# Agricultural spraying drone

**Who and why**
- Spraying contractors treat fields and orchards that tractors can't enter. They buy from farm-machinery dealers, who renew their contract yearly and ask for quick field repair.
- Volume: 20,000 a year.

**Work it must do**
- Carry 50 L (50 kg) of liquid.
- Spray 16 L/min, with droplets set in flight from 50 to 500 micrometres.
- Report the remaining liquid within 1 L.
- Hover with a full tank for 7 minutes and keep 15 % of the charge.
- Fly at 12 m/s with an empty tank.
- Sense obstacles ahead and behind, and the ground below.

**Handling**
- At most 65 kg with battery, without liquid.
- Folded: at most 1,000 mm wide, 1,350 long and 1,050 high.
- One person makes it ready in 2 minutes without tools.
- It must know whether its unfolded structure is locked.

**Environment**
- Pesticide mist, dust, and washing with a hose; 0 to 40 °C.
- Lands on stubble and furrows, at 2 g with a full tank.

**Must fit**
- The contractors' existing battery: 52 V, 40 Ah, 14.7 kg; 296 x 144 mm, 340 over its side ribs, 315 high without handle. It goes in from above, onto contacts at its foot.

**Shop and suppliers**
- We assemble and test in house. Within reach are machining, sheet and tube work, welding, composites, printing, moulding of plastics and rubber, several kinds of casting, forging, extrusion, circuit-board assembly, and the usual trade in motors, sensors and hardware.

# The design

**Lifting 115 kg on one battery**

The mass limit plus a full tank is 115 kg, or 282 N for each of four rotors. The battery is given, so hover time depends on rotor diameter. With 1,574 mm (62 inch) rotors I expect 17 N m at 1,480 rpm for 270 N, which is 2.6 kW each. With losses and sprayers the battery gives about 250 A. Then 40 Ah x 0.85 / 250 A is 8.2 minutes, and about 7.7 at the full 115 kg.

Smaller rotors would fold more easily. But induced power rises as the diameter falls: at 48 inches the shafts take 13.6 kW instead of 10.5, the current is near 320 A, and hover ends at 6.4 minutes. Much larger ones wouldn't clear each other, since the rear discs already pass with about 80 mm between them.

Each motor drives its rotor directly. It is rated for 22 N m against the 17 of hover. Full throttle, for seconds, takes 28 N m at 1,900 rpm and gives 445 N, so four rotors lift 1.58 times the heaviest aircraft. A reducer would allow a smaller motor, but adds gears and seals in pesticide mist. Four rotors have a price: if one stops, the aircraft comes down. I therefore let the flight controller fly it only inside a set boundary, cleared of people and with room for the fall.

**Folding without hanging the thrust on a latch**

Thrust at full throttle bends a front arm with 445 N x 0.84 m = 374 N m at its hinge. If the arms folded downward, a latch 80 mm from the hinge would have to hold 4.7 kN. I make the hinge axes upright instead, so two ears and a bolt carry the thrust. The latch then only keeps the arm on its stop. Its over-centre lever pulls 660 N, or 53 N m. Each motor is also rolled by 4.5 degrees about its arm, so that its side thrust and the rotor's drag torque both press the arm onto that stop.

If the ears took the whole moment, each would bear 374 / 0.053 = 7.1 kN, and each flange of the fork 374 / 0.072 = 5.2 kN. With 9.6 mm between the middles of flange and ear, the 12 mm bolt sees about 315 MPa at its tapped end. Hardened 420 stainless bears that, as it yields near 1,300 MPa. Even a solid 8 mm bolt would see 990 MPa.

The arm is a carbon tube, 50 mm outside and 46 inside. Where it leaves its socket the stress is 445 N x 728 mm / 3,480 mm³ = 93 MPa. A magnet in the lever and a Hall switch on the tube report the lock.

The rear hinges lie about 150 mm below the front ones, so the folded arms lie nearly parallel, one above the other. All hinge axes lean 9 degrees forward at the top, and the rotors with them. The nose therefore rides high in hover and comes level in forward flight.

**A frame that falls toward the tail**

One casting serves as both frame ends: a channel whose flanges run on as the arms' forks. Two extruded beams, 26 x 50 mm, join them. A single casting would need a die for the whole length, while this one is made 40,000 times a year. Thrust bends each front joint with 445 N x 0.66 m = 293 N m. Two 8 mm spring pins, 77 mm apart along the beam, take it at 3.8 kN each; four M6 screws close the joint.

The legs are two bent hoops of 28.6 x 2 mm tube with crossbars between. At 2 g each foot carries 564 N, and the front knee sees about 65 MPa. In a furrow two feet may carry it all; the knee then sees 130 MPa, about half of what 6061-T6 bears.

**Keeping the blades off the nose**

In forward flight the advancing blade lifts more. A rigid hub would send that moment into the 20 mm shaft, so each pair of blades teeters on a pin, over a rubber block. I estimate that a tip would touch the nose at 9.6 degrees. Ribs in the yoke stop the grip at 9, and the front arms are 60 mm longer than the rear ones for the same reason. I expect to reach 9 degrees at 13.8 m/s with an empty tank. The ribs stop the hub, but a blade can still bend further, so this remains a speed limit. I have the flight controller hold the airspeed below it by limiting the tilt, as a headwind counts too.

The drone needs 160,000 blades a year. Laid-up carbon would be lighter, but that number asks for moulding. A solid blade is too thick at its root for one shot, so fibre-filled nylon is moulded over a core of the same material. Each blade pulls 5.6 kN at full throttle.

**Liquid from tank to disc**

The 50 L tank lies between the beams, about 55 mm from the middle of the four rotors. Emptying it shifts 27 N m, or about 16 N between front and rear rotors. Behind the middle, where the battery now stands, it would shift about four times that. The tank rests on three load cells, which weigh it. Only its weight holds it down, so an empty tank could lift in a hard drop. Two bought nylon straps therefore run over its top, in front of and behind its centre of mass. They hang slack, so that no more than their own 25 g reaches the cells. They let the tank rise less than 10 mm, while its shoes reach 14 mm over the cells' buttons. But the slack can pass over the top, so one side alone may rise about 14 mm, and its shoe may come off. Shoes and buttons must therefore become longer, and the tank's top needs a rib behind the rear strap. The drop test must show that each shoe settles back on its button, and that the rear strap, 16 mm from the back edge of the tank's top, doesn't slide off.

Nozzles tie droplet size to pressure and flow. A spinning disc sets it by speed, so I hang one under each rear motor. At 8 L/min each 10 mm hose, 7.5 inside, runs at 3 m/s. At 14,000 rpm that flow needs 0.133 kg/s x 58.6 m/s x 0.040 m = 0.31 N m, and the motor is rated for 0.3. Full flow therefore goes with a slower disc and coarser drops. Two pumps with magnetic couplings feed the discs, with no shaft seal to wear.

**How the pieces are made**

- Frame ends, arm roots, motor housings and hubs are die-cast A380. Walls are drafted, and bores, forks, ears and seats are machined.
- Leg tubes, crossbars and beams are sawn or bent and drilled in jigs.
- The tank is blown in HDPE, and its fittings are welded on, so no screw pierces the wall.
- The covers of nose and tail are moulded ASA, 2.5 mm thick. Brackets, and the clamps on legs and crossbars, are glass-filled nylon.
- The seals of controller cases and power bay are cut from EPDM sheet.
- The carbon arm tubes, cut and drilled, the rotor motors' stators and magnets, the motors of pumps and atomisers, battery, radars, cameras, sensors and avionics are bought.

**Current and cable past four hinges**

The battery feeds two copper plates in the tail. From there pairs of 10 mm² leads carry 59 A to each front controller and 67 A to each rear one in hover. The front pairs run inside the beams. All leads pass close round the hinge bolt, on a 16 mm radius, so that the opening arm leaves little slack. The spray hose slides in its grommet and duct, so that its slack spreads along it and doesn't kink it. Each controller lies in a sealed case on its arm, under the rotor's wash. Eight screws hold the lid, because the gasket would open between four.

**Assembly and service**

Frame, legs and electronics come first. The tank is built with its pumps, dropped in and strapped down. Each arm is built complete on the bench, then hung on its bolt, given its latch and plugged in. Covers follow, and the battery comes last. In the field an arm comes off once the covers are open, its leads (and behind, its hose) are undone, the lever is released and the hinge bolt is out.

**Check against the brief**

- 50 L and 50 kg: the lift is met, with thrust 1.58 times the weight; the volume is to be tested by filling.
- 65 kg: to be tested. I estimate 57 kg, but it may come out several kilograms heavier; weigh the first one.
- Folded size: met, 895 x 1,190 x 950 mm against 1,000 x 1,350 x 1,050.
- 7 minutes: 7.7 calculated at the mass limit; to be tested.
- 12 m/s: 13.8 estimated; to be tested.
- 16 L/min and 50 to 500 micrometres: to be tested. The finest drops at full flow are missed. The atomisers need motors rated for 0.31 N m plus the disc's air drag, at some cost in mass and current. That drag, the motor's size and the controller boards' 12.5 A fuses, which carry 9.6 A, must be worked out.
- Liquid within 1 L: to be tested.
- Obstacle and ground sensing: radars and cameras fitted; to be tested. Nose and chin may sway near 22 Hz, close to the rotors' 25 in hover, which could blur the vision bar. The rotors pass 22 as the tank empties, so both covers need stiffer mounts, still to be worked out.
- 2 g landing: the leg tubes meet it, with 130 MPa on two feet; the whole aircraft is to be drop-tested.
- Two minutes, one person: no tools needed; time to be tested.
- Lock sensing: met for the four arms, with one switch each; missed for the holders of the folded front blades. They lock with a pawl, and no switch reports it. Left up, a holder stands in the blades' path; each needs a switch that bars the rotors until it is locked down. The switch's place at the turning collar, its lead and an input on the controller board must be worked out.
- Mist, dust, washing and temperature: to be tested. The motors are open, with drained housings.
- Given battery: its size fits, with 341 mm between the guides for 340 over its ribs, and a socket at its foot. The ribs' width and height, the contacts' pattern and the notch for the latch are my assumptions; check them on a contractor's battery before release. The latch behind it is highly stressed if the battery rebounds after a landing; to be tested. A second hold, if the latch breaks, is missed. It takes a hand-worked catch over each side rib; a strap left open could reach the rear blades. The ribs end about 135 mm above the beams, so the catches need tall posts, whose strength must be worked out.
- Quick field repair: changing an arm takes tools and open covers; time to be tested.
- 20,000 a year: the processes suit it. Cost: not costed.

**Not yet in the model below**

- No release without them: holder switches, battery catches, longer tank shoes and buttons, the rib behind the rear strap, stiffer mounts for nose and chin.
- May follow, if the buyer accepts coarser drops at full flow until then: the stronger atomiser motors.

design.py (build123d, millimetres) builds the pieces and their assembly, and ends with product, the parts list, where each made piece names the folder of its shop programs. Its other words: bodies: what moves as one, the first standing still; joins: how the copies of a body hold; joints: a tree, each at 0 in the pose drawn; stops: copies that meet at the end of a range; springs: their two ends; order: each copy with the way it comes from, and how far; show: about six seconds of the product at work; bends: pressed aside as the other moves; limbs: a latch, tab or flap that bends as part of its piece; carries: the load of its use; yearly: how many are made in a year; spec: the ratings, loads, sizes and flows of such a product; drives: what moves each axis; tools: tool points with their payload; balances: it walks, flies, swims or balances; harnesses: wires and cables with their ends, holds and runs, cut to length. Part 1 of 5:

FILE: design.py
"""Folding crop-spraying quadcopter with a 50 L tank and 62 inch rotors, drawn folded, nose toward -y."""

from collections import defaultdict, namedtuple
from math import cos, pi, radians, sin, sqrt, tan

from build123d import *


Round = namedtuple("Round", "d x y", defaults=(0, 0))

DRAFT = 1
WALL = 2.5  # moulded covers

# Frame. One casting serves at both ends; in its own frame -y is outward and z lies along the hinges.
FRONT_HINGE_Y, FRONT_HINGE_Z = -290, 612
HINGE_X = 280
HINGE_TILT = 9
FORK_OUT, FORK_IN = 39, 33  # half heights over and between the flanges
FORK_RADIUS = 17
WEB_FRONT, WEB_BACK = 16.5, 21
FLANGE_EDGE = -75
FORK_CUTTER, FORK_CUTTER_X = 100, 310  # disc cutter that faces the fork inside
BEAM_X, BEAM_W, BEAM_H = 187, 26, 50
BEAM_SIDE, BEAM_TOP, BEAM_RIB = 4, 4.5, 8.5  # walls, and the ribs that take the joints' threads
BEAM_SLOPE, BEAM_RISE, BEAM_SPAN = 26, 18, 627
BEAM_BOLTS = [(36, -14), (70, -14), (53, 14), (88, 14)]  # y, and height in the beam
BEAM_PINS, PIN_D, PIN_L = [(36, 14), (105, 14)], 8, 16  # spring pins, which carry the arm's moment in shear
LUG_END, LUG_FILLET, LUG_CUTTER = 116, 3, 19.05
GUSSET_X, GUSSET_END, GUSSET_IN, GUSSET_TOE = 245, 62, 32.5, 20  # its reach along web and lug, its inner face, its blends
BOARD_HOLES = [(x, z) for x in (-84, 84) for z in (-24, 24)]
SOCKET_HOLES = [(x, z) for z in (-18, 18) for x in (-36, 36)]
CABLE_PORT_X, HOSE_PORT_X, PORT_D = 145, 224, 22
COVER_HOLES = [(x, -66) for x in (-120, 120)]
STOW_Y, STOW_PITCH = 140, 26
DUCT_HALF, DUCT_SCREWS = 140, (-120, 120)

# Legs
LEG_D, LEG_WALL, LEG_BEND = 28.575, 2, 60  # 1 1/8 inch tube
LEG_X, LEG_Y = 228, -8
LEG_SCREWS = [(x, y) for x in (-18, 18) for y in (-18, 18)]
LEG_SOCKET, LEG_SEAT, LEG_BOLT, LEG_STUB = 54, 6, 36, 84  # down from the frame
LEG_SPLAY = 4
LEG_RAKE = {"front": -24, "rear": 26}
SKID_Z, SKID_RAMP = 103, 38
FOOT_PAD = 3
BAR_D, BAR_WALL = 19.05, 1.5  # 3/4 inch tube
BAR_Z = {"front": 341, "rear": 250}
BAR_GAP, TEE_BOLT, TEE_LEG_SEAT, TEE_BAR_SEAT = 18, 42, 19, 14

# Arms. In an arm's frame x runs from the hinge to the motor.
ARM_LENGTH = {"front": 840, "rear": 780}  # the front arms are longer, so that flapping blades pass the nose
ARM_OFFSET = 35
ARM_TOE, ARM_FOLD = 2, 130
MOTOR_ROLL = 4.5
TUBE_D, TUBE_BORE = 50, 46
TUBE_START, TUBE_SHORT = 22.5, 24  # from the hinge, and short of the motor's axis
ROOT_END, ROOT_BORE, ROOT_EAR = 112, 50.2, 30.5
EAR_R, EAR_T = 17, 8.2
ROOT_SCREW, ROOT_SEAT = 92, 30.5
HINGE_D, HINGE_HEAD, HINGE_BUSH_D, HINGE_BUSH_L = 12, 19, 14, 8
LATCH_X, LATCH_Y, LINK_SPAN = 4, -80, 83
POST_D, POST_TIP = 12, 22  # the link's post, and how far the link passes its axis
LATCH_PIN, LEVER_LENGTH, LEVER_W, LEVER_SLOT = 10, 90, 22, 11
CAM = Round(24, -3.9, -1)  # about the lever's pin: shut, the eccentric stands 14 degrees past centre
LINK_D, LINK_HEX, LINK_TIP, LINK_THREAD, NUT_THREAD = 5, 7.938, 4.5, 15, 11  # 5/16 inch hexagon
STACK_WASHER, STACK_H, LATCH_PULL, LATCH_STROKE = 2, 6, 0.4, 0.9  # the springs are set to 550 N; the shut cam draws them on to 660 N
MAGNET_X, MAGNET_SEAT, CATCH_X = 60, -0.5, 13  # on the lever, and from there to the catch's finger
SENSOR_X, SENSOR_D, SENSOR_L, SENSOR_FACE = LATCH_X + LINK_SPAN + MAGNET_X, 6, 22, 39.5
LINK_POSE, LINK_CLEAR, LINK_SEATED = 16, 16, 3.5  # degrees from the latched state
LEVER_CLEAR, LEVER_OPEN, CATCH_OPEN = 64, 92, 7
LINK_RANGE = {"front": [-53, 34], "rear": [-53, 91]}
LEVER_RANGE = {"front": [-119, 108], "rear": [-119, 117]}
HOLDER_X, HOLDER_SWING, COLLAR_HALF = 252, 170, 11
INDEX_L, INDEX_W, INDEX_R, INDEX_OPEN = 26, 8, 26.6, 8  # the pawl that locks the holder up or down
HOLDER_ROUND = {1: 324, -1: 318}  # until its back meets the folded blades
HOLDER_LEAN = {-1: 11, 1: 15}

# Motor head. Its frame stands where the motor's axis crosses the tube's.
MOUNT_TOP, MOUNT_HALF, MOUNT_TAIL, MOUNT_NOSE, SPLIT = 44, 38, -326, 42, 0.5
CUP_BOTTOM = -62
CLAMP_SCREWS = [(x, y) for x in (-72, -38) for y in (-32, 32)]
MOTOR_SCREWS = [(x, y) for x in (-14, 14) for y in (-31, 31)]
CLOCK_X, CLOCK_SEAT = -55, -33  # the screw whose tip enters the tube and sets the motor's roll
TUB_DRAINS = [(x, y) for x in (-86, -55) for y in (-31.5, 31.5)]
CUP_DRAINS = [(x, y) for x in (-16.5, 16.5) for y in (-15, 15)]
CASE_FRONT, CASE_BACK = -93, -273  # the walls that close the speed controller's case
STRAP_X, STRAP_Y = -248, 32
CORNER_SCREWS = [(x, y) for x in (CASE_BACK, CASE_FRONT) for y in (-34, 34)]
LID_EAR_X, LID_EAR_Y, LID_EAR_D, LID_EAR_H = [CASE_BACK + k * (CASE_FRONT - CASE_BACK) / 3 for k in (1, 2)], 40, 7.4, 12  # outside the case's long walls
EAR_SCREWS = [(x, k * LID_EAR_Y) for x in LID_EAR_X for k in (-1, 1)]
LID_SCREWS = CORNER_SCREWS + EAR_SCREWS
LID_END, GASKET = -86, 1
ESC_X, ESC_Z, ESC_L, ESC_W, ESC_T = (CASE_FRONT + CASE_BACK) / 2, 30, 170, 68, 2
ESC_SCREWS = [(x, y) for x in (-81, 81) for y in (-30, 30)]
ESC_CANS, ESC_SWITCHES = -33, (8, 25)  # along the board: the link capacitors, the high and the low transistors
LEAD_PITCH, LEAD_Z, TERMINAL_H = 13, 38, 5
POWER_TERMINALS = [(-61, k * LEAD_PITCH / 2) for k in (-1, 1)]
PHASE_TERMINALS = [(57, k * LEAD_PITCH - 2) for k in (-1, 0, 1)]
ESC_SIGNAL, ESC_SENSOR, ESC_OUTLET = (-60, -17), (-60, 17), (56, 24.5)
LEAD_SLOT = 42, 30, 10, -301  # length, width, corner and place of the way out of the tube
BEARING_BORE, BEARING_D, BEARING_W, BEARING_GAP = 20, 42, 12, 12  # 6004
BEARING_TOP = MOUNT_TOP + 2 * BEARING_W + BEARING_GAP
RETAINER_X = 28
STATOR_D, STATOR_BORE, STATOR_Z, STATOR_H, STATOR_SLOTS = 155, 110, 58, 16, 36
MAGNET_D, MAGNET_TOP = 166, 76
BELL_D, BELL_BOTTOM, BELL_TOP = 171, 52, 85.5
COOLER_D, COOLER_VANES = 188, 24
HUB_Z, TEETER_Z, TEETER = 101, 143, 9
HUB_SCREWS = [(x, y) for x in (-39, 39) for y in (-13, 13)]
DAMPER_Z = 113
BLADE_PIVOT, BLADE_EYE, BLADE_WASHER, GRIP_H = 55, 21, 1.6, 20
BLADE_SLEEVE = 24  # 0.2 shorter than eye and washers, so that the bolt sets their friction
BLADE_LENGTH, BLADE_CONE, BLADE_TUCK = 732, 50, 3
BLADE_SWING = {1: 204, -1: 200}  # until its trailing or its leading edge meets the yoke
# along the blade, chord, pitch angle, thickness
BLADE_ROWS = [(12, 36, 0, 16), (50, 46, 5, 15), (100, 76, 17, 12), (165, 108, 20, 10.5), (270, 106, 16, 9.2),
              (410, 88, 12, 7.4), (550, 66, 9.5, 5.5), (660, 48, 8, 3.9), (710, 36, 7.5, 2.9), (BLADE_LENGTH, 20, 7, 2)]
# the blade's core at the first of these rows: the share of the chord at which it ends, and its thickness
CORE_ROWS, CORE_NOSE = [(0.8, 5), (0.78, 5), (0.74, 4.5), (0.7, 4), (0.66, 3.4), (0.58, 2.6), (0.4, 1.6)], 2.8
ROTOR_POSE = {("front", 1): -5.8, ("front", -1): -5, ("rear", 1): -5.5, ("rear", -1): 5.5}

# Sprayers
STALK_SCREWS = [(x, y) for x in (-12, 12) for y in (-24, 24)]
STALK_LENGTH, STALK_PLUG = 150, 22
STALK_WAIST = 3 - STALK_LENGTH  # where its bore is narrowest
FEED_X = 29
ATOMISER_H, ATOMISER_SCREW = 44, 8.5
HOSE_D, STEM_D, STEM_BORE = 10, 8, 5.6  # hose 10 x 7.5, and the plain stems for its push-in fittings

# Tank, pumps and battery, in the product's frame
TANK_WALL, TANK_HALF, TANK_MID = 3, 161, -58
TANK_FRONT, TANK_BACK, TANK_TOP, TANK_SEAT = -235, 122, 756, 620
SUMP_Z, SUMP_FRONT, RECESS_Y = 213, -192, -203
NECK_D, NECK_TOP, NECK_H = 100, 793, 30
NECK_WELD = NECK_TOP - 3  # where the blown neck is cut off
CapThread = namedtuple("CapThread", "d pitch length")
FILLER_THREAD, STRAINER_THREAD = CapThread(110, 3, 16), CapThread(44, 2, 11)  # cut, not moulded
SEAL = 1.6  # a flat gasket of 2, squeezed
PUMP_Y, PUMP_Z, PUMP_D = -150, 177, 46
VOLUTE_X, PUMP_FACE, BAND_X, BAND_SCREW = 48, 58, 85, 30
PUMP_SCREWS = [(x, y) for x in (-17.5, 17.5) for y in (-17.5, 17.5)]
OUTLET_D = 25
METER_Z, HUB_BOX_Z, GAUGE_Z, PLATE_BOSS = 418, 552, 345, 9
METER_SCREWS = [(k * x, z) for x, z in ((26, METER_Z), (24, HUB_BOX_Z + 20), (16, GAUGE_Z)) for k in (-1, 1)]
CELL_Y, CELL_PITCH, FRONT_CELL_Y, CELL_BUTTON = 0, 56, -245.5, 13
LEDGE_Z, SHOE_FLOOR, SHOE_H = TANK_SEAT - 6, 3, 17
TANK_STRAP_Y, TANK_STRAP_W, TANK_STRAP_T = 80, 10, 1.5  # the rear strap's place, and the webbing of both
BATTERY_Y, BATTERY_Z, BATTERY_TOP, GUIDE_FLOOR = 208, 385, 700, 425
GUIDE_SCREW, GUIDE_LINE = 32, 13
BATTERY_BACK, BATTERY_NOTCH, LATCH_SCREWS = BATTERY_Y + 72, 570, [(x, 4) for x in (-9, 9)]

# Nose and tail, in the frame of their casting
NOSE_RIM = [(57, -279), (122, -212), (192, -190), (233, -150)]
DECK_Z, RADAR_Y = 752, -380  # in the product's frame
RADAR_D, RADAR_FOOT, RADOME_H = 120, 33, 164
RADAR_SCREWS = [(x, y) for x in (-32, 32) for y in (-32, 32)]
SCANNER_SCREW = 30
ANTENNA_X, ANTENNA_Y, ANTENNA_Z = 189, -345, 747
BROW_Y, BROW_Z, BROW_LEAN, VISION_SCREW = -172, 138, 9, 40
PILLARS, PILLAR_H = [(x, y) for x in (-82, 82) for y in (-62, 0)], 90
TRAY_T = 1.9
MODULE_Y = -24
MODULES = {"Flight controller": (0, 96), "Positioning unit": (140, 60), "Receiver": (-140, 60)}  # x, width
MODULE_SCREWS = [(x + k * (w / 2 + 6), MODULE_Y) for x, w in MODULES.values() for k in (1, -1)]
LAMP_X, LAMP_Y, LAMP_Z = 72, -222, -20
CAMERA_Y, CHIN_Z = -156, -FORK_OUT - WALL
BEAK_SCREWS, BEAK_SEAT = [(x, -250) for x in (-36, 36)], 68  # wells in the chin meet bosses under the hood
TAIL_RIM, TAIL_END = -56, -175
HATCH_SCREWS = [(x, z) for x in (-132, 132) for z in (-20, 20)]
BOARD_L, BOARD_W, BOARD_T = 180, 60, 1.6
FRONT_POST, REAR_POST, SUPPLY_POST = 25, 45, 40
CAN, DRIVE_CAN, PAYLOAD_CAN = ["CANH", "CANL"], ["DRIVE_H", "DRIVE_L"], ["PAY_H", "PAY_L"]
Socket = namedtuple("Socket", "ref x y nets")
TRUNK_NETS = ["+52V"] * 3 + CAN[:1] + ["GND"] * 3 + CAN[1:]
REAR_THROTTLES = ["PWM_RR", "GND", "PWM_RL", "GND", *DRIVE_CAN]
SOCKETS = {  # sealed JST JWPF sockets, 3 A a contact, on the two distribution boards
    "front": {"trunk": Socket("J1", 74, -11, TRUNK_NETS), "payload": Socket("J2", -74, -11, ["+52V_PAY"] * 3 + PAYLOAD_CAN[:1] + ["GND"] * 3 + PAYLOAD_CAN[1:]),
              "right motor": Socket("J3", 80, 4, ["PWM_FR", "GND", *DRIVE_CAN]), "left motor": Socket("J4", -80, 4, ["PWM_FL", "GND", *DRIVE_CAN]),
              "motors": Socket("J5", -64, 14, REAR_THROTTLES),
              "throttles": Socket("J6", -12, 15, ["LIGHT", "GND", "PWM_FR", "PWM_FL", "PWM_RR", "PWM_RL", *DRIVE_CAN]),
              "flight controller": Socket("J7", 12, 15, ["+12V", "GND", *CAN, *PAYLOAD_CAN]),
              "scanner": Socket("J8", -30, 22, ["+12V_AUX", "GND", *CAN]), "vision": Socket("J9", 30, 22, ["+12V_AUX", "GND", *CAN]),
              "camera": Socket("J10", 0, -22, ["+12V_AUX", "GND", *CAN]),
              "right lamp": Socket("J11", 34, -22, ["+52V_AUX", "LAMPS"]), "left lamp": Socket("J12", -34, -22, ["+52V_AUX", "LAMPS"]),
              "load cell": Socket("J13", -50, -22, ["+12V_CELL", "GND", *CAN]), "radar": Socket("J14", 56, -22, ["+12V_RADAR", "GND", *CAN])},
    "rear": {"trunk": Socket("J2", 64, 21, TRUNK_NETS), "motors": Socket("J5", -64, 21, REAR_THROTTLES),
             "right motor": Socket("J3", 80, 4, ["PWM_RR", "GND", *DRIVE_CAN]), "left motor": Socket("J4", -80, 4, ["PWM_RL", "GND", *DRIVE_CAN]),
             "right load cell": Socket("J7", 80, -10, ["+12V_CELL", "GND", *CAN]), "left load cell": Socket("J8", -80, -10, ["+12V_CELL", "GND", *CAN]),
             "battery": Socket("J9", -60, -22, ["GND", *CAN]), "radar": Socket("J10", 56, -22, ["+12V_RADAR", "GND", *CAN])},
}
BUS_T, BUS_Y = 4.76, 7.5
BUS_RINGS = [(x, z) for x in (-106, 106) for z in (9, 23)]
SUPPLY_POSTS = [(50, 10), (-50, -10)]  # plus and minus: brass posts carry the rear board and its current
BUS_SCREWS = [(x, 10) for x in (-10, 10)]
BAR_CLAMP_X, BAR_CLAMP_SCREW = 18, 15

# Wiring
PAIR_D, LEAD_D, TRUNK_D, SIGNAL_D, THIN_D = 13, 6.5, 7, 3.9, 3.5
SQUEEZE = 0.3  # by which a sealing hole is smaller than its lead
HOSE_WAY = HOSE_D + 2  # the hose slides in the frame's grommet and in its duct, so that the opening arm doesn't kink it
LEAD_LOOP = 16  # radius round a folded arm's hinge bolt, close so that the open arm has little slack
TIE_POST_X, TIE_POST = 166, 50
GROMMET_T = 4
BEAM_WAYS = {"power": Round(PAIR_D), "trunk": Round(TRUNK_D, 0, -14), "signal": Round(SIGNAL_D, 0, 14)}
MODULE_SOCKETS = {"Flight controller": (-36, -12, 12, 36), "Positioning unit": (-18,), "Receiver": (18,)}
COAX_SOCKETS, SOCKET_Z, VIDEO_Y = {"Positioning unit": (16, 2), "Receiver": (0,)}, 12, -15
HUB_SOCKETS = {"right pump": (41, 8), "left pump": (-41, 8), "meter": (0, 5), "gauge": (-25, 5)}  # x and size: 52 V on M8, 12 V on M5
SCANNER_PLUG_Y, VISION_PLUG_X = -20, 20
CLIP_SCREWS = [(x, 385) for x in (31.5, -31.5)]
CLIP_EYE = Round(5, 8.5, 3.7)

PITCH = {3: 0.5, 4: 0.7, 5: 0.8, 6: 1, 8: 1.25}
SIDES = (1, -1)

FRONT = Pos(0, FRONT_HINGE_Y, FRONT_HINGE_Z) * Rot(HINGE_TILT, 0, 0)
BEAM = FRONT * Rot(-BEAM_SLOPE, 0, 0) * Pos(0, BEAM_SPAN / 2, BEAM_RISE)
REAR = BEAM * Pos(0, BEAM_SPAN / 2, BEAM_RISE) * Rot(BEAM_SLOPE + 180, 0, 0)
ENDS = {"front": FRONT, "rear": REAR}
SPREAD = Pos(HINGE_X, 0, 0) * Rot(0, 0, 90 - ARM_TOE - ARM_FOLD)  # an open arm, on its casting
BEAM_FALL = BEAM_SLOPE - HINGE_TILT
BROW = Pos(0, BROW_Y, BROW_Z) * Rot(90 - BROW_LEAN, 0, 0)


# ---------------------------------------------------------------- sketches and features

Bore = namedtuple("Bore", "at along d depth thread ream", defaults=(0, False))  # thread: its length, d being its size
UP, DOWN = (0, 0, 1), (0, 0, -1)


def point(frame, x=0, y=0, z=0):
    return (frame * Pos(x, y, z)).position


def way(frame, x=0, y=0, z=0):
    return (point(frame, x, y, z) - frame.position).normalized()


def oblong(w, h, r=0, x=0, y=0):
    return [(x + i * w / 2, y + k * h / 2, r) for i, k in ((-1, -1), (1, -1), (1, 1), (-1, 1))]


def between(x0, x1, y0, y1, r=0):
    return oblong(abs(x1 - x0), abs(y1 - y0), r, (x0 + x1) / 2, (y0 + y1) / 2)


def both_sides(half):
    """A closed outline from its half at +x."""
    return half + [(-c[0], *c[1:]) for c in reversed(half)]


def flipped(corners, kx=1, ky=1):
    return [(kx * c[0], ky * c[1], *c[2:]) for c in corners]


def spun(corners, angle):
    c, s = cos(radians(angle)), sin(radians(angle))
    return [(x * c - y * s, x * s + y * c, *r) for x, y, *r in corners]


def polar(corners, count, start=0):
    return [spun(corners, start + 360 * k / count) for k in range(count)]


def rounds(d, spots):
    return [Round(d, x, y) for x, y in spots]


def sketch(shape, inset=0):
    """The face of a Round, or of corners (x, y) or (x, y, radius), drawn in all round by inset."""
    if isinstance(shape, Round):
        return Face(Wire.make_circle(shape.d / 2 - inset, Plane((shape.x, shape.y, 0))))
    at = [Vector(c[0], c[1]) for c in shape]
    sense = 1 if sum(a.cross(b).Z for a, b in zip(at, at[1:] + at[:1])) > 0 else -1
    corners = []
    for before, here, after, c in zip(at[-1:] + at[:-1], at, at[1:] + at[:1], shape):
        a, b = (here - before).normalized(), (after - here).normalized()
        here += Vector(-a.Y - b.Y, a.X + b.X) * (sense * inset / (1 + a.dot(b)))
        if len(c) > 2 and c[2]:
            r = max(c[2] - (inset if a.cross(b).Z * sense > 0 else -inset), 0.2)
            half = radians(a.get_angle(b)) / 2
            corners.append([here - a * r * tan(half), here + (b - a).normalized() * (r / cos(half) - r), here + b * r * tan(half)])
        else:
            corners.append([here])
    edges = []
    for this, following in zip(corners, corners[1:] + corners[:1]):
        if len(this) == 3:
            edges.append(Edge.make_three_point_arc(*this))
        edges.append(Edge.make_line(this[-1], following[0]))
    return Face(Wire(edges))


def prism(levels, shape, draft=DRAFT, on=Plane.XY):
    """A drafted extrusion. levels: (full size, narrow end), or (narrow end, full size, narrow end)."""
    if not draft:
        return Solid.extrude(on.offset(levels[0]) * sketch(shape), on.z_dir * (levels[-1] - levels[0]))
    slope = tan(radians(draft))
    return Solid.make_loft([on.offset(z) * sketch(shape, abs(z - levels[-2]) * slope).outer_wire() for z in levels], ruled=True)


def pad(levels, *shapes, draft=DRAFT, on=Plane.XY, mode=Mode.ADD):
    add([prism(levels, shape, draft, on) for shape in shapes], mode=mode)


def pocket(levels, *shapes, draft=DRAFT, on=Plane.XY):
    pad(levels, *shapes, draft=draft, on=on, mode=Mode.SUBTRACT)


def trim(levels, shape, draft=0, on=Plane.XY):
    pad(levels, shape, draft=draft, on=on, mode=Mode.INTERSECT)


def turn(profile, mode=Mode.ADD):
    """Revolves corners (r, z) about z."""
    revolve(Plane.XZ * sketch(profile), Axis.Z, mode=mode)


def drill(bores):
    """Drilled holes with their points; threads stand at the major diameter."""
    tools = []
    for b in bores:
        r = (b.d - PITCH[b.d]) / 2 if 0 < b.thread < b.depth else b.d / 2
        step = [(b.d / 2, b.thread), (r, b.thread)] if r < b.d / 2 else []
        profile = [(0, 0), (b.d / 2, 0), *step, (r, b.depth), (0, b.depth + 0.6 * r)]
        tools.append(Plane(b.at, z_dir=b.along) * Solid.revolve(Plane.XZ * sketch(profile), 360, Axis.Z))
    add(tools, mode=Mode.SUBTRACT)


def core(bores, depth):
    """Cast pilots, which keep the bosses thin and lead the drill."""
    add([prism((0, depth), Round(b.d - PITCH[b.d] - 0.4), 1.5, Plane(b.at, z_dir=b.along)) for b in bores], mode=Mode.SUBTRACT)


def faceted(half, inset=0, radius=0, mirrored=True):
    """The convex body over these corners and their images at -x, drawn in by inset, its edges rounded."""
    with BuildPart() as hull:
        ConvexPolyhedron(half + [(-x, y, z) for x, y, z in half if mirrored])
    body = hull.part.solid()
    for facet in hull.faces():
        body = body.split(Plane(facet.center(), z_dir=facet.normal_at()).offset(-inset - radius), Keep.BOTTOM)
    return body.offset_3d(None, radius, kind=Kind.ARC) if radius else body


def beam_z(y, t=0):
    """Height, on a frame end, of the line t above the beam's middle."""
    return (BEAM_RISE + t) / cos(radians(BEAM_SLOPE)) - y * tan(radians(BEAM_SLOPE))


def on_beam(y, t=0):
    """The frame on that line, where it passes the product's y."""
    return BEAM * Pos(0, (y - point(BEAM, z=t).Y) / cos(radians(BEAM_FALL)), t)


def level(y, z=DECK_Z):
    """Height, in the nose, of the product's level z."""
    return (z - FRONT_HINGE_Z - y * sin(radians(HINGE_TILT))) / cos(radians(HINGE_TILT))


# ---------------------------------------------------------------- nose, tail and radar

VISION_BORES = [Bore(point(BROW, x, 0, 1), way(BROW, z=-1), d, 6) for x, d in ((-VISION_SCREW, 4.5), (VISION_SCREW, 4.5), (VISION_PLUG_X, 14))]
HOOD = [(x, y, -12) for x, y in NOSE_RIM[:2]] + [(46, -272, 73), (84, -196, 118), (118, -207, 84), (84, -150, 118), (112, -150, 84), (116, -150, -12)]
GROOVE, GROOVE_DEPTH = [(51, -262), (55, -263), (86, -203), (80, -202)], 4  # along each edge of the hood


def nose_body(inset=0):
    """The nose's skin, or with an inset the room under it. It runs on below the rim."""
    cheek, shoulder, corner = [(x, y, -12) for x, y in NOSE_RIM[1:]]
    r = 0 if inset else 3
    hull = [cheek, shoulder, corner, (235, 21, -12), (121, -206, 85), (190, -184, 81), (229, -110, 106), (230, 18, 90),
            (108, -130, level(-130)), (140, -70, level(-70)), (140, 17, level(17))]
    lean = tan(radians(BROW_LEAN))
    brow = [(x, BROW_Y + (z - BROW_Z) * lean, z) for x, z in ((110, 90), (106, 152), (94, 161))] + [(80, -120, level(-120) - 1), (106, -100, 140), (110, -100, 90)]
    with BuildPart() as nose:
        for half in (hull, HOOD, brow):
            add(faceted(half, inset, r))
        for side in SIDES:
            ear = [(205, -149, -12), (256, -143, -12), (256, -116, -12), (205, -108, -12), (254, -141, 41), (254, -118, 38), (205, -146, 68), (205, -111, 64)]
            add(faceted([(side * x, y, z) for x, y, z in ear], inset, r, mirrored=False))
            top = FRONT.inverse() * Pos(side * ANTENNA_X, ANTENNA_Y, ANTENNA_Z)
            turret = prism((80, 160), Round(64 - 2 * inset, top.position.X, top.position.Y), 4)
            add(turret.split(Plane(top).offset(-inset), Keep.BOTTOM))
    return nose.part


def nose_openings():
    """What the arms and the frame take out of the nose's skirt."""
    return [prism((-1, 46), between(-270, 270, -102, 40), 3)]


def nose_wells():
    return [prism((FORK_OUT + TRAY_T + PILLAR_H + WALL, 170), Round(9.4, x, y), -2) for x, y in PILLARS]


def nose_shell_moulding():
    deck = FRONT.inverse() * Pos(0, RADAR_Y, DECK_Z - WALL / 2)
    holes = [(point(deck, x, y), 4.4) for x, y in RADAR_SCREWS] + [(point(deck, 0, SCANNER_PLUG_Y), 18)]
    holes += [(point(FRONT.inverse(), side * ANTENNA_X, ANTENNA_Y, ANTENNA_Z - WALL / 2), 13) for side in SIDES]
    seat = FORK_OUT + TRAY_T + PILLAR_H
    with BuildPart() as shell:
        add(nose_body())
        add(nose_body(WALL), mode=Mode.SUBTRACT)
        split(bisect_by=Plane.XY)
        add(nose_openings(), mode=Mode.SUBTRACT)
        for x, y in PILLARS:  # screw wells
            add(prism((seat, level(y) + 5), Round(14, x, y), -2).split(Plane(deck), Keep.BOTTOM))
        add(nose_wells(), mode=Mode.SUBTRACT)
        pocket((seat, seat + WALL), *rounds(4.5, PILLARS), draft=0)
        add([prism((p.Z - 4, p.Z + 4), Round(d, p.X, p.Y), -1) for p, d in holes], mode=Mode.SUBTRACT)
        add([prism((BEAK_SEAT, 100), boss, -1) & faceted(HOOD, 1.5) for boss in rounds(7, BEAK_SCREWS)])
        pocket((BEAK_SEAT, BEAK_SEAT + 15), *rounds(2.8, BEAK_SCREWS), draft=0.5)
        for k in SIDES:  # a gutter closes each groove, so that no water gets in
            gutter = Solid.make_loft([Plane.XY.offset(z) * sketch(flipped(GROOVE, k), -wall).outer_wire() for z, wall in ((50, 1.8), (125, 3.2))], ruled=True)
            add((gutter & faceted(HOOD, 1.5)) - Pos(0, 0, -GROOVE_DEPTH - 1.4 * WALL) * faceted(HOOD))
            add(prism((50, 125), flipped(GROOVE, k), -0.6) - Pos(0, 0, -GROOVE_DEPTH) * faceted(HOOD), mode=Mode.SUBTRACT)
    return shell.part


def make_nose_shell():
    with BuildPart() as shell:
        add(nose_shell_moulding())
        drill(VISION_BORES)
    return shell.part


def chin_body(inset=0):
    beak, cheek, shoulder, corner = NOSE_RIM
    back = FLANGE_EDGE - 1
    rim = lambda spots: [(x, y, -3) for x, y in spots] + [(x + 0.3, y - 0.3 * (y < back), 12) for x, y in spots]
    hull = rim([cheek, shoulder, corner, (233, -103), (200, back)]) + [(60, -186, CHIN_Z), (146, -120, CHIN_Z), (146, back - 1, CHIN_Z)]
    lip = rim([beak, (120, -213), (120, -170)]) + [(57, -264, LAMP_Z), (104, -214, LAMP_Z), (104, -171, LAMP_Z)]
    keel = [(150, -128, -30), (150, -84, -30), (72, -124, -72), (72, -90, -72)]
    with BuildPart() as chin:
        for half in (hull, lip, keel):
            add(faceted(half, inset + 0.3))
    return chin.part


def chin_opening():
    return prism((1, -FORK_OUT), between(-136, 136, FLANGE_EDGE - 8, FLANGE_EDGE + 30), 3)


def chin_wells():
    return [prism((BEAK_SEAT - WALL, LAMP_Z - 1), well, -2) for well in rounds(9.4, BEAK_SCREWS)]


def make_chin():
    with BuildPart() as chin:
        add(chin_body())
        add(chin_body(WALL), mode=Mode.SUBTRACT)
        split(bisect_by=Plane.XY.offset(-0.3), keep=Keep.BOTTOM)
        add(chin_opening(), mode=Mode.SUBTRACT)
        pad((-FORK_OUT, CHIN_Z), between(-132, 132, FLANGE_EDGE - 6, -56, 2), draft=0)  # tongue under the frame
        pocket((1 - FORK_OUT, CHIN_Z), *rounds(4.5, COVER_HOLES), Round(14, 0, CAMERA_Y), Round(11, 0, CAMERA_Y + VIDEO_Y),
               *rounds(3.4, [(x, CAMERA_Y) for x in (-24, 24)]), draft=0)
        for side in SIDES:
            pocket((LAMP_Z - 1, LAMP_Z + 4), Round(8.5, side * LAMP_X, LAMP_Y), draft=0)
        pad((BEAK_SEAT, LAMP_Z + 1), *rounds(13.5, BEAK_SCREWS), draft=-2)
        add(chin_wells(), mode=Mode.SUBTRACT)
        pocket((BEAK_SEAT - WALL, BEAK_SEAT), *rounds(3.9, BEAK_SCREWS), draft=0)
    return chin.part


TAIL_BORES = [Bore((x, y, k * (FORK_OUT + 5)), (0, 0, -k), 4.5, 8) for x, y in COVER_HOLES for k in SIDES]


def tail_body(inset=0):
    high = FORK_OUT + WALL - inset
    rows = [(TAIL_RIM, 206 - inset, high + 0.25), (FLANGE_EDGE - 2, 205 - inset, high + 0.03), (TAIL_END + inset, 158 - inset, high - 3)]
    return Solid.make_loft([Plane.XZ.offset(-y) * sketch(oblong(2 * x, 2 * z, 4 - inset)).outer_wire() for y, x, z in rows], ruled=True)


def tail_cover_moulding():
    """A cup over the rear casting, with the hatch's opening in its floor"""
    end = -TAIL_END
    with BuildPart() as cover:
        add(tail_body())
        add(tail_body(WALL), mode=Mode.SUBTRACT)
        add(tail_opening(), mode=Mode.SUBTRACT)
        pad((end - 1, end - 12.5), *rounds(7.5, HATCH_SCREWS), on=Plane.XZ)
        pocket((end - WALL, end), oblong(240, 54, 10), draft=0, on=Plane.XZ)
        pocket((end, end - 10.5), *rounds(2.8, HATCH_SCREWS), draft=0.5, on=Plane.XZ)
    return cover.part


def tail_opening():
    return [prism((55, -FLANGE_EDGE + 1), between(k * 198.5, k * 215, -50, 50), 3, Plane.XZ) for k in SIDES]


def make_tail_cover():
    with BuildPart() as cover:
        add(tail_cover_moulding())
        drill(TAIL_BORES)
    return cover.part


def make_hatch():
    """Ribbed on its inner side"""
    with BuildPart() as hatch:
        pad((0, WALL), oblong(290, 70, 10))
        pad((0, -5), *[oblong(1.6, 46, 0, x) for x in range(-100, 101, 40)])
        pad((0, -4), *[oblong(226, 1.6, 0, 0, y) for y in (-12, 12)])
        pocket((0, WALL), *rounds(3.9, HATCH_SCREWS), draft=0)
    return hatch.part


def make_hatch_gasket():
    with BuildPart() as gasket:
        with BuildSketch():
            RectangleRounded(288, 68, 9)
            RectangleRounded(242, 56, 10, mode=Mode.SUBTRACT)
            with Locations(HATCH_SCREWS):
                Circle(2, mode=Mode.SUBTRACT)
        extrude(amount=GASKET)
    return gasket.part


def make_radar_foot():
    r = RADAR_D / 2
    with BuildPart() as foot:
        turn([(0, 0), (r - 0.6, 0, 1), (r, RADAR_FOOT), (r - 2.9, RADAR_FOOT), (r - 3, RADAR_FOOT + 3), (r - 4.2, RADAR_FOOT + 3), (r - 4.7, 3, 1.5), (0, 3)])
        pad((2, 13), *rounds(8, RADAR_SCREWS))
        pocket((0, 11.5), *rounds(2.8, RADAR_SCREWS), draft=0.5)
        pocket((0, 3), Round(16, 0, SCANNER_PLUG_Y), *rounds(3.4, [(k * SCANNER_SCREW, 0) for k in SIDES]), draft=0)
        pad((2, 7), *rounds(12, [(k * SCANNER_SCREW, 0) for k in SIDES]))
        pocket((0, 4), *rounds(7, [(k * SCANNER_SCREW, 0) for k in SIDES]))
        pocket((4, 7), *rounds(3.4, [(k * SCANNER_SCREW, 0) for k in SIDES]), draft=0)
    return foot.part


def make_radome():
    r, top = RADAR_D / 2 - 0.3, 56
    with BuildPart() as radome:
        turn([(r, 0), (top, RADOME_H, 8), (0, RADOME_H + 1), (0, RADOME_H + 1 - WALL), (top - WALL, RADOME_H - WALL, 8 - WALL), (r - WALL, 0)])
    return radome.part


def make_radar_bracket():
    """The pierced plate under the front crossbar. The bar lies along x through the origin, and z points to the nose."""
    screws = [(k * BAR_CLAMP_X, y) for k in SIDES for y in (-BAR_CLAMP_SCREW, BAR_CLAMP_SCREW)]
    with BuildPart() as bracket:
        pad((-SPLIT, -4), both_sides([(26, -104, 6), (28, -78, 3), (44, -76, 4), (44, -30, 22), (26, -12, 3), (26, 21, 4)]))
        add(prism((-24, 0, 24), Round(BAR_D + 6), 0, Plane.YZ) & prism((-SPLIT, -14), oblong(47, 40)))
        pad((-1, -12), *rounds(7, screws))
        pocket((-30, 30), Round(BAR_D), draft=0, on=Plane.YZ)
        arch = [(3, -21, 1), (24, -22, 4), (34, -35, 1), (3, -31, 1)]
        grid = [oblong(9, 11, 2, x, y) for x in range(-30, 31, 15) for y in (-47, -63)]
        pocket((-SPLIT, -4), arch, flipped(arch, -1), *grid, *rounds(3.4, [(k * 16, -92) for k in SIDES]), draft=-1)
        pocket((-SPLIT, -10.5), *rounds(2.4, screws), draft=0.5)
    return bracket.part


def bore_along_x(d, half):
    return prism((-half, half), Round(d), 0, Plane.YZ)


def half_clamp(d, width, screw_y, hole, wall, ear):
    """The lower half of a clamp round a tube along x, with an ear at each side."""
    with BuildPart() as clamp:
        pad((-width, width), Round(d + 2 * wall), draft=0, on=Plane.YZ)
        pad((-SPLIT, -SPLIT - ear), oblong(width + 2, 2 * screw_y + 30), draft=0)
        trim((-SPLIT, -d), oblong(width, 2 * screw_y + 2.2 * hole, 3), DRAFT)
        add(bore_along_x(d, width), mode=Mode.SUBTRACT)
        pocket((-SPLIT - ear, -d), *rounds(1.75 * hole, [(0, k * screw_y) for k in SIDES]), draft=-1)
        pocket((-SPLIT, -SPLIT - ear), *rounds(hole, [(0, k * screw_y) for k in SIDES]), draft=-2)
    return clamp.part


def make_bar_clamp():
    return half_clamp(BAR_D, 12, BAR_CLAMP_SCREW, 3.4, 2.4, 3)


# ---------------------------------------------------------------- tank


def tank_body(inset=0):
    """The tank's skin, or with an inset the room inside it."""
    def ring(z, x, front, back, cut):
        return [(x - cut, front, z), (x, front + cut, z), (x + 3, TANK_MID, z), (x, back - cut, z), (x - cut, back, z)]

    half, neck = TANK_HALF - 2, NECK_D / 2
    belly = ring(288, 90, SUMP_FRONT + 8, 20, 14) + ring(338, 140, TANK_FRONT + 15, TANK_BACK - 22, 24)
    belly += [c for z in (372, 680) for c in ring(z, half, TANK_FRONT, TANK_BACK, 24)]
    head = ring(588, half - 3, TANK_FRONT + 6, TANK_BACK - 3, 24)
    head += [c for z, less in ((624, 0), (726, 0), (TANK_TOP, 26)) for c in ring(z, half + 6 - less, -262 + less, TANK_BACK + 5 - less, 28)]
    wings = [(208, y, z) for y, z in ((-105, 690), (-105, 644), (TANK_MID, 616), (40, 618), (40, 690))]
    wings += [(152, y, z) for y, z in ((-163, 736), (-163, 612), (TANK_MID, 560), (98, 563), (98, 736))]
    sump = ring(SUMP_Z, 96, SUMP_FRONT, -30, 8) + ring(350, 104, SUMP_FRONT, 70, 8)
    recess = [(x, y, z) for x, y in ((50, RECESS_Y), (96, TANK_FRONT - 48)) for z in (280, TANK_SEAT)]
    with BuildPart() as tank:
        for corners in (belly, head, wings, sump):
            add(faceted(corners, inset, 11 - inset))
        add(faceted(recess, -inset, 6 + inset), mode=Mode.SUBTRACT)
        for side in SIDES:  # ledges that rest on the load cells
            seat = [(side * x, y, z) for x in (171, 230) for y in (TANK_FRONT, TANK_BACK) for z in (540, LEDGE_Z)]
            add(faceted(seat, -inset, 5 + inset, mirrored=False), mode=Mode.SUBTRACT)
        collar = sketch([(-inset, TANK_TOP - 20), (neck + 41, TANK_TOP - 20), (neck + 2.3, TANK_TOP + 2), (neck, TANK_TOP + 6),
                         (neck, NECK_WELD + 2 * inset), (-inset, NECK_WELD + 2 * inset)], inset)
        revolve(Plane.XZ.offset(-TANK_MID) * collar, Axis((0, TANK_MID, 0), UP))
    return tank.part


TANK_BORES = [Bore((0, PUMP_Y, SUMP_Z - 1), UP, OUTLET_D, 6)]


def make_tank():
    with BuildPart() as tank:
        add(tank_body())
        add(tank_body(TANK_WALL), mode=Mode.SUBTRACT)
        drill(TANK_BORES)
    return tank.part


def cap_moulding(thread, grips, hole=0, spigot=0):
    """Its seat is at z = 0, and its skirt hangs down; the bore is the thread's core hole."""
    r, core_r, depth = thread.d / 2, thread.d / 2 - 0.55 * thread.pitch, thread.length + 1
    with BuildPart() as cap:
        turn([(hole / 2, 0), (core_r, 0), (core_r + depth / 100, -depth), (r + 2.6, -depth), (r + 2.2, 3, 2), (hole / 2, 3)])
        pad((-depth, 0), *polar(between(r + 1, r + 6.5, -1.5, 1.5, 1), grips))
        if spigot:
            turn([(spigot / 2, 0), (spigot / 2 - 0.1, -1.5), (spigot / 2 - 1.5, -1.5), (spigot / 2 - 1.7, 0)])
    return cap.part


def threaded_cap(moulding, thread):
    with BuildPart() as cap:
        add(moulding)
        pocket((-1.5 * thread.pitch, -thread.length - 1), Round(thread.d), draft=0)
    return cap.part


def threaded_end(thread, end, way_in, stock):
    """Corners (r, z) of a neck from its end: a plain nose that enters the cap's run-out, and the thread."""
    r, nose_r, nose = thread.d / 2, thread.d / 2 - 0.7 * thread.pitch, end + way_in * (1.5 * thread.pitch - 1)
    return [(nose_r - 0.1, end), (nose_r, nose), (r + stock / 2, nose), (r + stock, end + way_in * thread.length)]


def make_filler_neck(stock=0):
    """Its lip is pressed on the end of the tank's blown neck and spin-welded there; the sleeve only centres it"""
    r, lip = NECK_D / 2, NECK_WELD - NECK_TOP
    with BuildPart() as neck:
        turn([(r - TANK_WALL, 0), *threaded_end(FILLER_THREAD, 0, -1, stock), (r + 3, -FILLER_THREAD.length), (r + 2.8, -NECK_H), (r + 0.5, -NECK_H),
              (r + 0.2, lip), (r - TANK_WALL + 0.1, lip)])
    return neck.part


def tank_cap_moulding():
    return cap_moulding(FILLER_THREAD, 16, hole=8)


def make_tank_cap():
    return threaded_cap(tank_cap_moulding(), FILLER_THREAD)


# ---------------------------------------------------------------- blades and their holder


def blade_section(hand, row, core=None):
    """Points from the leading to the trailing edge, on the upper and on the lower side, of the blade or of its core."""
    along, chord, pitch, thick = row
    start, (end, thick) = (CORE_NOSE / chord, core) if core else (0, (1, thick))
    rise = BLADE_CONE * (along / BLADE_LENGTH) ** 1.5
    lead = chord * (0.5 if along < 60 else 0.36)
    upper, lower = [], []
    for k in range(9):
        v = (k / 8) ** 2
        u = start + v * (end - start)
        y = lead - chord * u
        mean = rise + y * tan(radians(pitch)) + 0.16 * chord * u * (1 - u) * (along > 60)
        half = 1.5 * thick * sqrt(v) * (1 - v) ** 1.5 + 0.5 * v
        upper.append(Vector(along, hand * y, mean + half))
        lower.append(Vector(along, hand * y, mean - half))
    return upper, lower


def blade_sections(hand):
    return [blade_section(hand, row) for row in BLADE_ROWS]


def core_sections(hand):
    return [blade_section(hand, *rows) for rows in zip(BLADE_ROWS, CORE_ROWS)]


def aerofoil(sections, ruled=False):
    wires = []
    for upper, lower in sections:
        skins = [Edge.make_spline(side, parameters=list(range(9))) for side in (upper, lower)]
        wires.append(Wire([*skins, Edge.make_line(lower[-1], upper[-1])]))
    return Solid.make_loft(wires, ruled)


def blade_bore():
    return [prism((0, k * BLADE_EYE), Round(12.15), -0.6) for k in SIDES]


def core_body(hand):
    """Its hub and two pairs of pips hold it in the second mould."""
    sections, turned = core_sections(hand), Plane.XY.rotated((0, 0, 90))
    with BuildPart() as body:
        add(aerofoil(sections, ruled=True))
        pad((-6.5, 0, 6.5), Round(38), on=turned)
        for k in SIDES:
            pocket((k * 7, k * 1.5), Round(31.6), draft=3, on=turned)
        pad((-BLADE_EYE / 2, 0, BLADE_EYE / 2), Round(20.4), on=turned)
        pad((-1.5, 1.5), between(-19.2, -17, -4, 4), draft=0)  # the gate's pad
        for upper, lower in sections[4:6]:
            x, y, z = (upper[4] + lower[4]) / 2
            add(prism((z - 7, z, z + 7), Round(5, x, y), 8) & aerofoil(blade_sections(hand)))
    return body.part


def blade_core(hand):
    """The blade is solid, and moulded in two shots so that neither is thick enough to void; this is the first"""
    with BuildPart() as part:
        add(core_body(hand))
        add(blade_bore(), mode=Mode.SUBTRACT)
    return part.part


def blade_body(hand):
    with BuildPart() as body:
        add(aerofoil(blade_sections(hand)))
        pad((-BLADE_EYE / 2, 0, BLADE_EYE / 2), Round(46), on=Plane.XY.rotated((0, 0, 90)))
        pad((-1.5, 1.5), between(-23.2, -21, -4, 4), draft=0)  # the gate's pad
        add(blade_bore(), mode=Mode.SUBTRACT)
    return body.part


def blade(hand):
    """Along +x from its pivot; hand is 1 for a rotor that turns anticlockwise. At 1900 rpm the shank bears 5.6 kN and 20 MPa,
    and damp it is free of flutter to 2300 rpm."""
    with BuildPart() as part:
        add(blade_body(hand))
        add(core_body(hand), mode=Mode.SUBTRACT)
    return part.part


def make_blade_core_ccw():
    return blade_core(1)


def make_blade_core_cw():
    return blade_core(-1)


def make_blade_ccw():
    return blade(1)


def make_blade_cw():
    return blade(-1)


HOLDER_BORES = [Bore((-12, -34, 0), (1, 0, 0), 4.5, 24)]


def blade_holder_moulding():
    """A frame on a slit collar, with a slot that is open to the left. The tube lies along z."""
    frame = [(-24, -8), (24, -8), (48, 34, 20), (75, 224, 9), (-75, 224, 6), (-73, 206, 2), (-68, 206, 2), (-66, 215, 2),
             (63, 215, 5), (56, 160, 5), (-30, 162, 20), (-64, 151, 5), (-48, 34, 20)]
    windows = [[(6, 108, 4), (41, 108, 6), (33, 54, 8), (19, 48, 6), (6, 74, 8)], [(6, 118, 4), (42, 118, 5), (45, 144, 6), (6, 152, 4)]]
    with BuildPart() as holder:
        pad((-2.2, 0, 2.2), frame)
        pad((-7, 0, 7), [(44, 36), (47, 36), (71, 210), (68, 210)], [(-44, 36), (-47, 36), (-61, 144), (-58, 144)], between(-1.5, 1.5, 27, 158))
        pad((-COLLAR_HALF, 0, COLLAR_HALF), Round(TUBE_D + 8))
        pad((-6, 0, 6), between(-5.5, 5.5, -41, -26, 1), draft=0.5)
        for z in (-3, 3):
            pocket((0, z), *windows, *[flipped(w, -1) for w in windows], draft=-1)
            pocket((0, 4 * z), between(-1, 1, -45, -20), draft=-1)
            pocket((0, 4 * z), Round(TUBE_D), draft=-0.6)
        notch = between(20, 32, -INDEX_W / 2 - 0.2, INDEX_W / 2 + 0.2)
        pocket((3.5 - COLLAR_HALF, -COLLAR_HALF - 1), notch, spun(notch, HOLDER_SWING), draft=-1)
    return holder.part


def make_holder_ring():
    """Bonded to the tube at the inner side of the holder's collar"""
    r = TUBE_D / 2 + 0.08
    with BuildPart() as ring:
        turn([(r, 0), (r + 3.4, 0), (r + 3.35, 2), (r + 1.6, 5), (r + 0.05, 5)])
    return ring.part


def make_index_ring():
    """Bonded at the collar's outer side. Its pawl drops into one notch with the holder up, and into another with it
    hanging under the tube for flight; a finger lifts it by its tab"""
    r, half = TUBE_D / 2 + 0.08, INDEX_W / 2
    pawl = [(INDEX_R + 0.3, -3), (INDEX_R + 7, -3, 0.6), (INDEX_R + 7.05, 0), (INDEX_R + 2.2, 0), (INDEX_R + 1.8, INDEX_L), (INDEX_R, INDEX_L)]
    with BuildPart() as ring:
        turn([(r + 0.25, 0), (r + 3, 0), (r + 2.4, INDEX_L), (r, INDEX_L)])
        add(index_slot(), mode=Mode.SUBTRACT)
        add(prism((-10, 10), pawl, 0, Plane.XZ) & prism((-4, 0, INDEX_L + 1), between(20, 40, -half, half), 0.6))
    return ring.part


def index_slot():
    return prism((0, INDEX_L - 4), between(20, 36, -INDEX_W / 2 - 2, INDEX_W / 2 + 2), 0.7)


def behind_pawl():
    return prism((0, INDEX_L), between(0, INDEX_R + 1, -INDEX_W, INDEX_W), 0) & index_slot()


def make_blade_holder():
    with BuildPart() as holder:
        add(blade_holder_moulding())
        drill(HOLDER_BORES)
    return holder.part

# ---------------------------------------------------------------- frame

LATCH_POST = point(SPREAD, LATCH_X, LATCH_Y)
PIVOT_BORES = [Bore((k * x, y, FORK_OUT), DOWN, d, 2 * FORK_OUT + 1, ream=True)
               for x, y, d in ((HINGE_X, 0, HINGE_D), (LATCH_POST.X, LATCH_POST.Y, POST_D)) for k in SIDES]
FLANGE_BORES = {face: [Bore((x, y, face * FORK_OUT), (0, 0, -face), 4, 9, 9)
                       for x, y in COVER_HOLES + PILLARS * (face > 0) + [(k * LEG_X + x, LEG_Y + y) for k in SIDES for x, y in LEG_SCREWS]] for face in SIDES}
FLANGE_BORES[1] += [Bore((x, y, FORK_OUT), DOWN, 3, 9, 9) for x, y in MODULE_SCREWS]
FLANGE_BORES[-1] += [Bore((x, y, -FORK_OUT), UP, 4, 9, 9) for x, y in LATCH_SCREWS]
WEB_BOSSES = BOARD_HOLES + [(k * TIE_POST_X, 0) for k in SIDES]
BEAM_WINDOW, WINDOW_Z = (BEAM_W - 2 * BEAM_SIDE, 42, 5), beam_z(WEB_BACK) - 1
WEB_BORES = [Bore((x, WEB_BACK + 3, z), (0, -1, 0), 4, 10, 10) for x, z in WEB_BOSSES]
LUG_BORES = [Bore((k * (BEAM_X + BEAM_W / 2 + 9), y, beam_z(y, t)), (-k, 0, 0), d, 11)
             for k in SIDES for d, spots in ((6.4, BEAM_BOLTS), (PIN_D, BEAM_PINS)) for y, t in spots]
LUG_FACE, LUG_T = BEAM_X + BEAM_W / 2, 7.5
CHEEK_START, CHEEK_HALF = WEB_BACK + 6, GUSSET_IN - 1  # the screws' seat between the gussets


def frame_channel():
    """The room between the flanges, behind the parting."""
    return prism((0, -WEB_FRONT), oblong(2 * 258, 2 * FORK_IN - 0.6, 1.5), on=Plane.XZ)


def frame_end_casting():
    """A channel that opens outward. Its flanges run on as the forks of two arms, and their edges are the arms' stops."""
    stop = [point(SPREAD, FORK_RADIUS, y) for y in (LATCH_Y - 5, FORK_RADIUS * tan(radians(58)))]
    plan = both_sides([(stop[0].X - 14, FLANGE_EDGE), (stop[0].X, stop[0].Y, 12), (stop[1].X, stop[1].Y, FORK_RADIUS), (266, WEB_BACK)])
    lug = [(WEB_BACK, -FORK_OUT), (LUG_END, -38, 5), (LUG_END, beam_z(LUG_END, 25), 8), (GUSSET_END + 3, 38.5, 8), (WEB_BACK, FORK_OUT)]
    cheek = LUG_FACE + LUG_T
    gusset = [(LUG_FACE, WEB_FRONT), (HINGE_X, WEB_FRONT), (HINGE_X, WEB_BACK), (GUSSET_X, WEB_BACK, GUSSET_TOE), (cheek, GUSSET_END - 3, GUSSET_TOE), (cheek, LUG_END)]
    with BuildPart() as frame:
        pad((-WEB_BACK, 0, -FLANGE_EDGE), oblong(640, 2 * FORK_OUT + 2.2), draft=0.6, on=Plane.XZ)
        trim((-50, 50), plan)
        pocket((0, 80), oblong(640, 2 * FORK_IN - 0.6), draft=-1, on=Plane.XZ)
        add(frame_channel(), mode=Mode.SUBTRACT)
        pocket((0, -30), *[between(k * 256, k * 320, 0.3 - FORK_IN, FORK_IN - 0.3) for k in SIDES], draft=-1, on=Plane.XZ)
        for k in SIDES:
            plate = prism((1 - WEB_BACK, -LUG_END - 1), between(k * (LUG_FACE - 1.3), k * (LUG_FACE + LUG_T + 1.3), -45, 45), 0.6, Plane.XZ)
            plate += prism((-WEB_BACK, -WEB_BACK - 2), between(k * (LUG_FACE - 3.1), k * (LUG_FACE + LUG_T + 2), -50, 50), 60, Plane.XZ)
            for i in SIDES:  # both flanges run on as gussets, which take the beam's twist off the lug's root
                flange = prism((-WEB_BACK, -LUG_END), between(k * BEAM_X, k * HINGE_X, i * GUSSET_IN, i * 45), on=Plane.XZ)
                plate += flange & prism((-50, 50), flipped(gusset, k), 0)
            add(plate & prism((k * BEAM_X, k * HINGE_X), lug, 0, Plane.YZ))
        ribs = [oblong(3, 70, 0, k * x) for k in SIDES for x in (62, 84, 120, 166)]
        pad((1 - WEB_BACK, -WEB_BACK - 2.5), *ribs, draft=3, on=Plane.XZ)
        pad((1 - WEB_BACK, -WEB_BACK - 3), *rounds(10, WEB_BOSSES), draft=3, on=Plane.XZ)
        ports = [Round(d, k * x) for k in SIDES for x, d in ((CABLE_PORT_X, PORT_D), (HOSE_PORT_X, PORT_D))]
        ports += [oblong(*BEAM_WINDOW, k * BEAM_X, WINDOW_Z) for k in SIDES]
        pocket((-WEB_FRONT, -WEB_BACK - 1), oblong(44, 44, 5), *ports, *rounds(5.5, SOCKET_HOLES), draft=-3, on=Plane.XZ)
    return frame.part


def cheek_pass(side):
    """What the cutter takes off a lug's outer cheek between its gussets."""
    with BuildPart() as swept:
        with BuildSketch(Plane.XZ.offset(-CHEEK_START)), Locations((side * (LUG_FACE + LUG_T + LUG_CUTTER / 2), 0)):
            SlotOverall(2 * CHEEK_HALF, LUG_CUTTER, rotation=90)
        extrude(amount=CHEEK_START - LUG_END)
        fillet(swept.edges().group_by(Axis.Y)[0], LUG_FILLET)
    return swept.part


def make_frame_end():
    with BuildPart() as frame:
        add(frame_end_casting())
        trim((-FORK_OUT, FORK_OUT), oblong(700, 300))
        pocket((-FORK_IN, FORK_IN), *[Round(FORK_CUTTER, k * FORK_CUTTER_X) for k in SIDES], draft=0)
        cheeks = [between(k * x, k * (x + 10), y, LUG_END + 10, LUG_FILLET) for k in SIDES for x, y in ((LUG_FACE - 10, WEB_BACK), (LUG_FACE + LUG_T, GUSSET_END))]
        pocket((-45, 45), *cheeks, draft=0)
        add([cheek_pass(k) for k in SIDES], mode=Mode.SUBTRACT)
        drill(PIVOT_BORES + FLANGE_BORES[1] + FLANGE_BORES[-1] + WEB_BORES + LUG_BORES)
    return frame.part


BEAM_HALF = -point(BEAM.inverse() * FRONT, 0, WEB_BACK + LUG_FILLET, beam_z(WEB_BACK + LUG_FILLET)).Y
BEAM_QUARTER = [(BEAM_W / 2 - BEAM_SIDE, 8, 3), (BEAM_W / 2 - BEAM_RIB, 8, 1), (BEAM_W / 2 - BEAM_RIB, BEAM_H / 2 - BEAM_TOP, 2)]
BEAM_SECTION = oblong(BEAM_W, BEAM_H, 3), both_sides(flipped(BEAM_QUARTER, 1, -1)[::-1] + BEAM_QUARTER)
STOW_SCREWS = [(STOW_Y + k * STOW_PITCH / 2, beam_z(STOW_Y)) for k in SIDES]


def beam_bores():
    """Both side walls are tapped alike, so one beam serves left and right."""
    across = [(point(BEAM.inverse() * end, 0, y, beam_z(y, t)), 6) for end in ENDS.values() for y, t in BEAM_BOLTS]
    across += [(point(BEAM.inverse() * end, 0, y, z), 4) for end in ENDS.values() for y, z in STOW_SCREWS]
    across += [(point(BEAM.inverse() * on_beam(BATTERY_Y + k * GUIDE_SCREW, GUIDE_LINE)), 4) for k in SIDES]
    across.append((point(BEAM.inverse() * on_beam(TANK_STRAP_Y, GUIDE_LINE)), 4))
    bores = [Bore((k * BEAM_W / 2, p.Y, p.Z), (-k, 0, 0), d, 13, 13) for p, d in across for k in SIDES]
    pins = [point(BEAM.inverse() * end, 0, y, beam_z(y, t)) for end in ENDS.values() for y, t in BEAM_PINS]
    bores += [Bore((BEAM_W / 2, p.Y, p.Z), (-1, 0, 0), PIN_D, BEAM_W + 1) for p in pins]
    cell = point(BEAM.inverse() * on_beam(CELL_Y, BEAM_H / 2)).Y
    bores += [Bore((0, cell + k * CELL_PITCH / 2, BEAM_H / 2), DOWN, 4, 8, 8) for k in SIDES] + [Bore((0, cell, BEAM_H / 2), DOWN, 8, 6)]
    return bores + [Bore((0, y, -BEAM_H / 2), UP, 4, 8, 8) for y in DUCT_SCREWS]


def make_side_beam():
    lean = BEAM_H * tan(radians(BEAM_SLOPE))
    with BuildPart() as beam:
        with BuildSketch(Plane.XZ):
            add(sketch(BEAM_SECTION[0]))
            add(sketch(BEAM_SECTION[1]), mode=Mode.SUBTRACT)
        extrude(amount=BEAM_HALF + lean, both=True)
        trim((-BEAM_W, BEAM_W), [(k * BEAM_HALF - i * lean, i * BEAM_H) for k, i in ((-1, -1), (1, -1), (1, 1), (-1, 1))], on=Plane.YZ)
        drill(beam_bores())
    return beam.part


def make_beam_grommet():
    """Closes the beam's mouth and grips what runs through it. It has a knife cut to each hole, and goes on over the laid cables"""
    with BuildPart() as grommet:
        pad((0, GROMMET_T), oblong(*BEAM_WINDOW), draft=0)
        pocket((0, GROMMET_T), *BEAM_WAYS.values(), draft=0)
    return grommet.part


DUCT_SECTION = [(-4, -22), (-11, -22, 3), (-11, 0, 1), (11, 0, 1), (11, -22, 3), (4, -22), (4, -20.4), (9.4, -20.4, 1.4), (9.4, -1.6, 0.8),
                (-9.4, -1.6, 0.8), (-9.4, -20.4, 1.4), (-4, -20.4)]
DUCT_BORES = [Bore((0, y, 1), DOWN, 4.5, 4) for y in DUCT_SCREWS]


def make_hose_duct():
    with BuildPart() as duct:
        extrude(Plane.XZ * sketch(DUCT_SECTION), DUCT_HALF, both=True)
        drill(DUCT_BORES)
    return duct.part


STOW_X = HINGE_X + ARM_OFFSET / cos(radians(ARM_TOE)) + STOW_Y * tan(radians(ARM_TOE))
STOW_FOOT = LUG_FACE - STOW_X
CLIP_WALL, CLIP_WIDE, CLIP_MOUTH = 0.8, 50, 37  # the clip lets the tube go at about 130 N
CLIP_BASE, CLIP_FOOT, STOW_PLATE = -30, 18, 4
STOW_BORES = [Bore((CLIP_BASE + 1, 0, 0), (-1, 0, 0), 5.5, 7), *[Bore((STOW_FOOT + 6, beam_z(STOW_Y), k * STOW_PITCH / 2), (-1, 0, 0), 4.5, 8) for k in SIDES]]
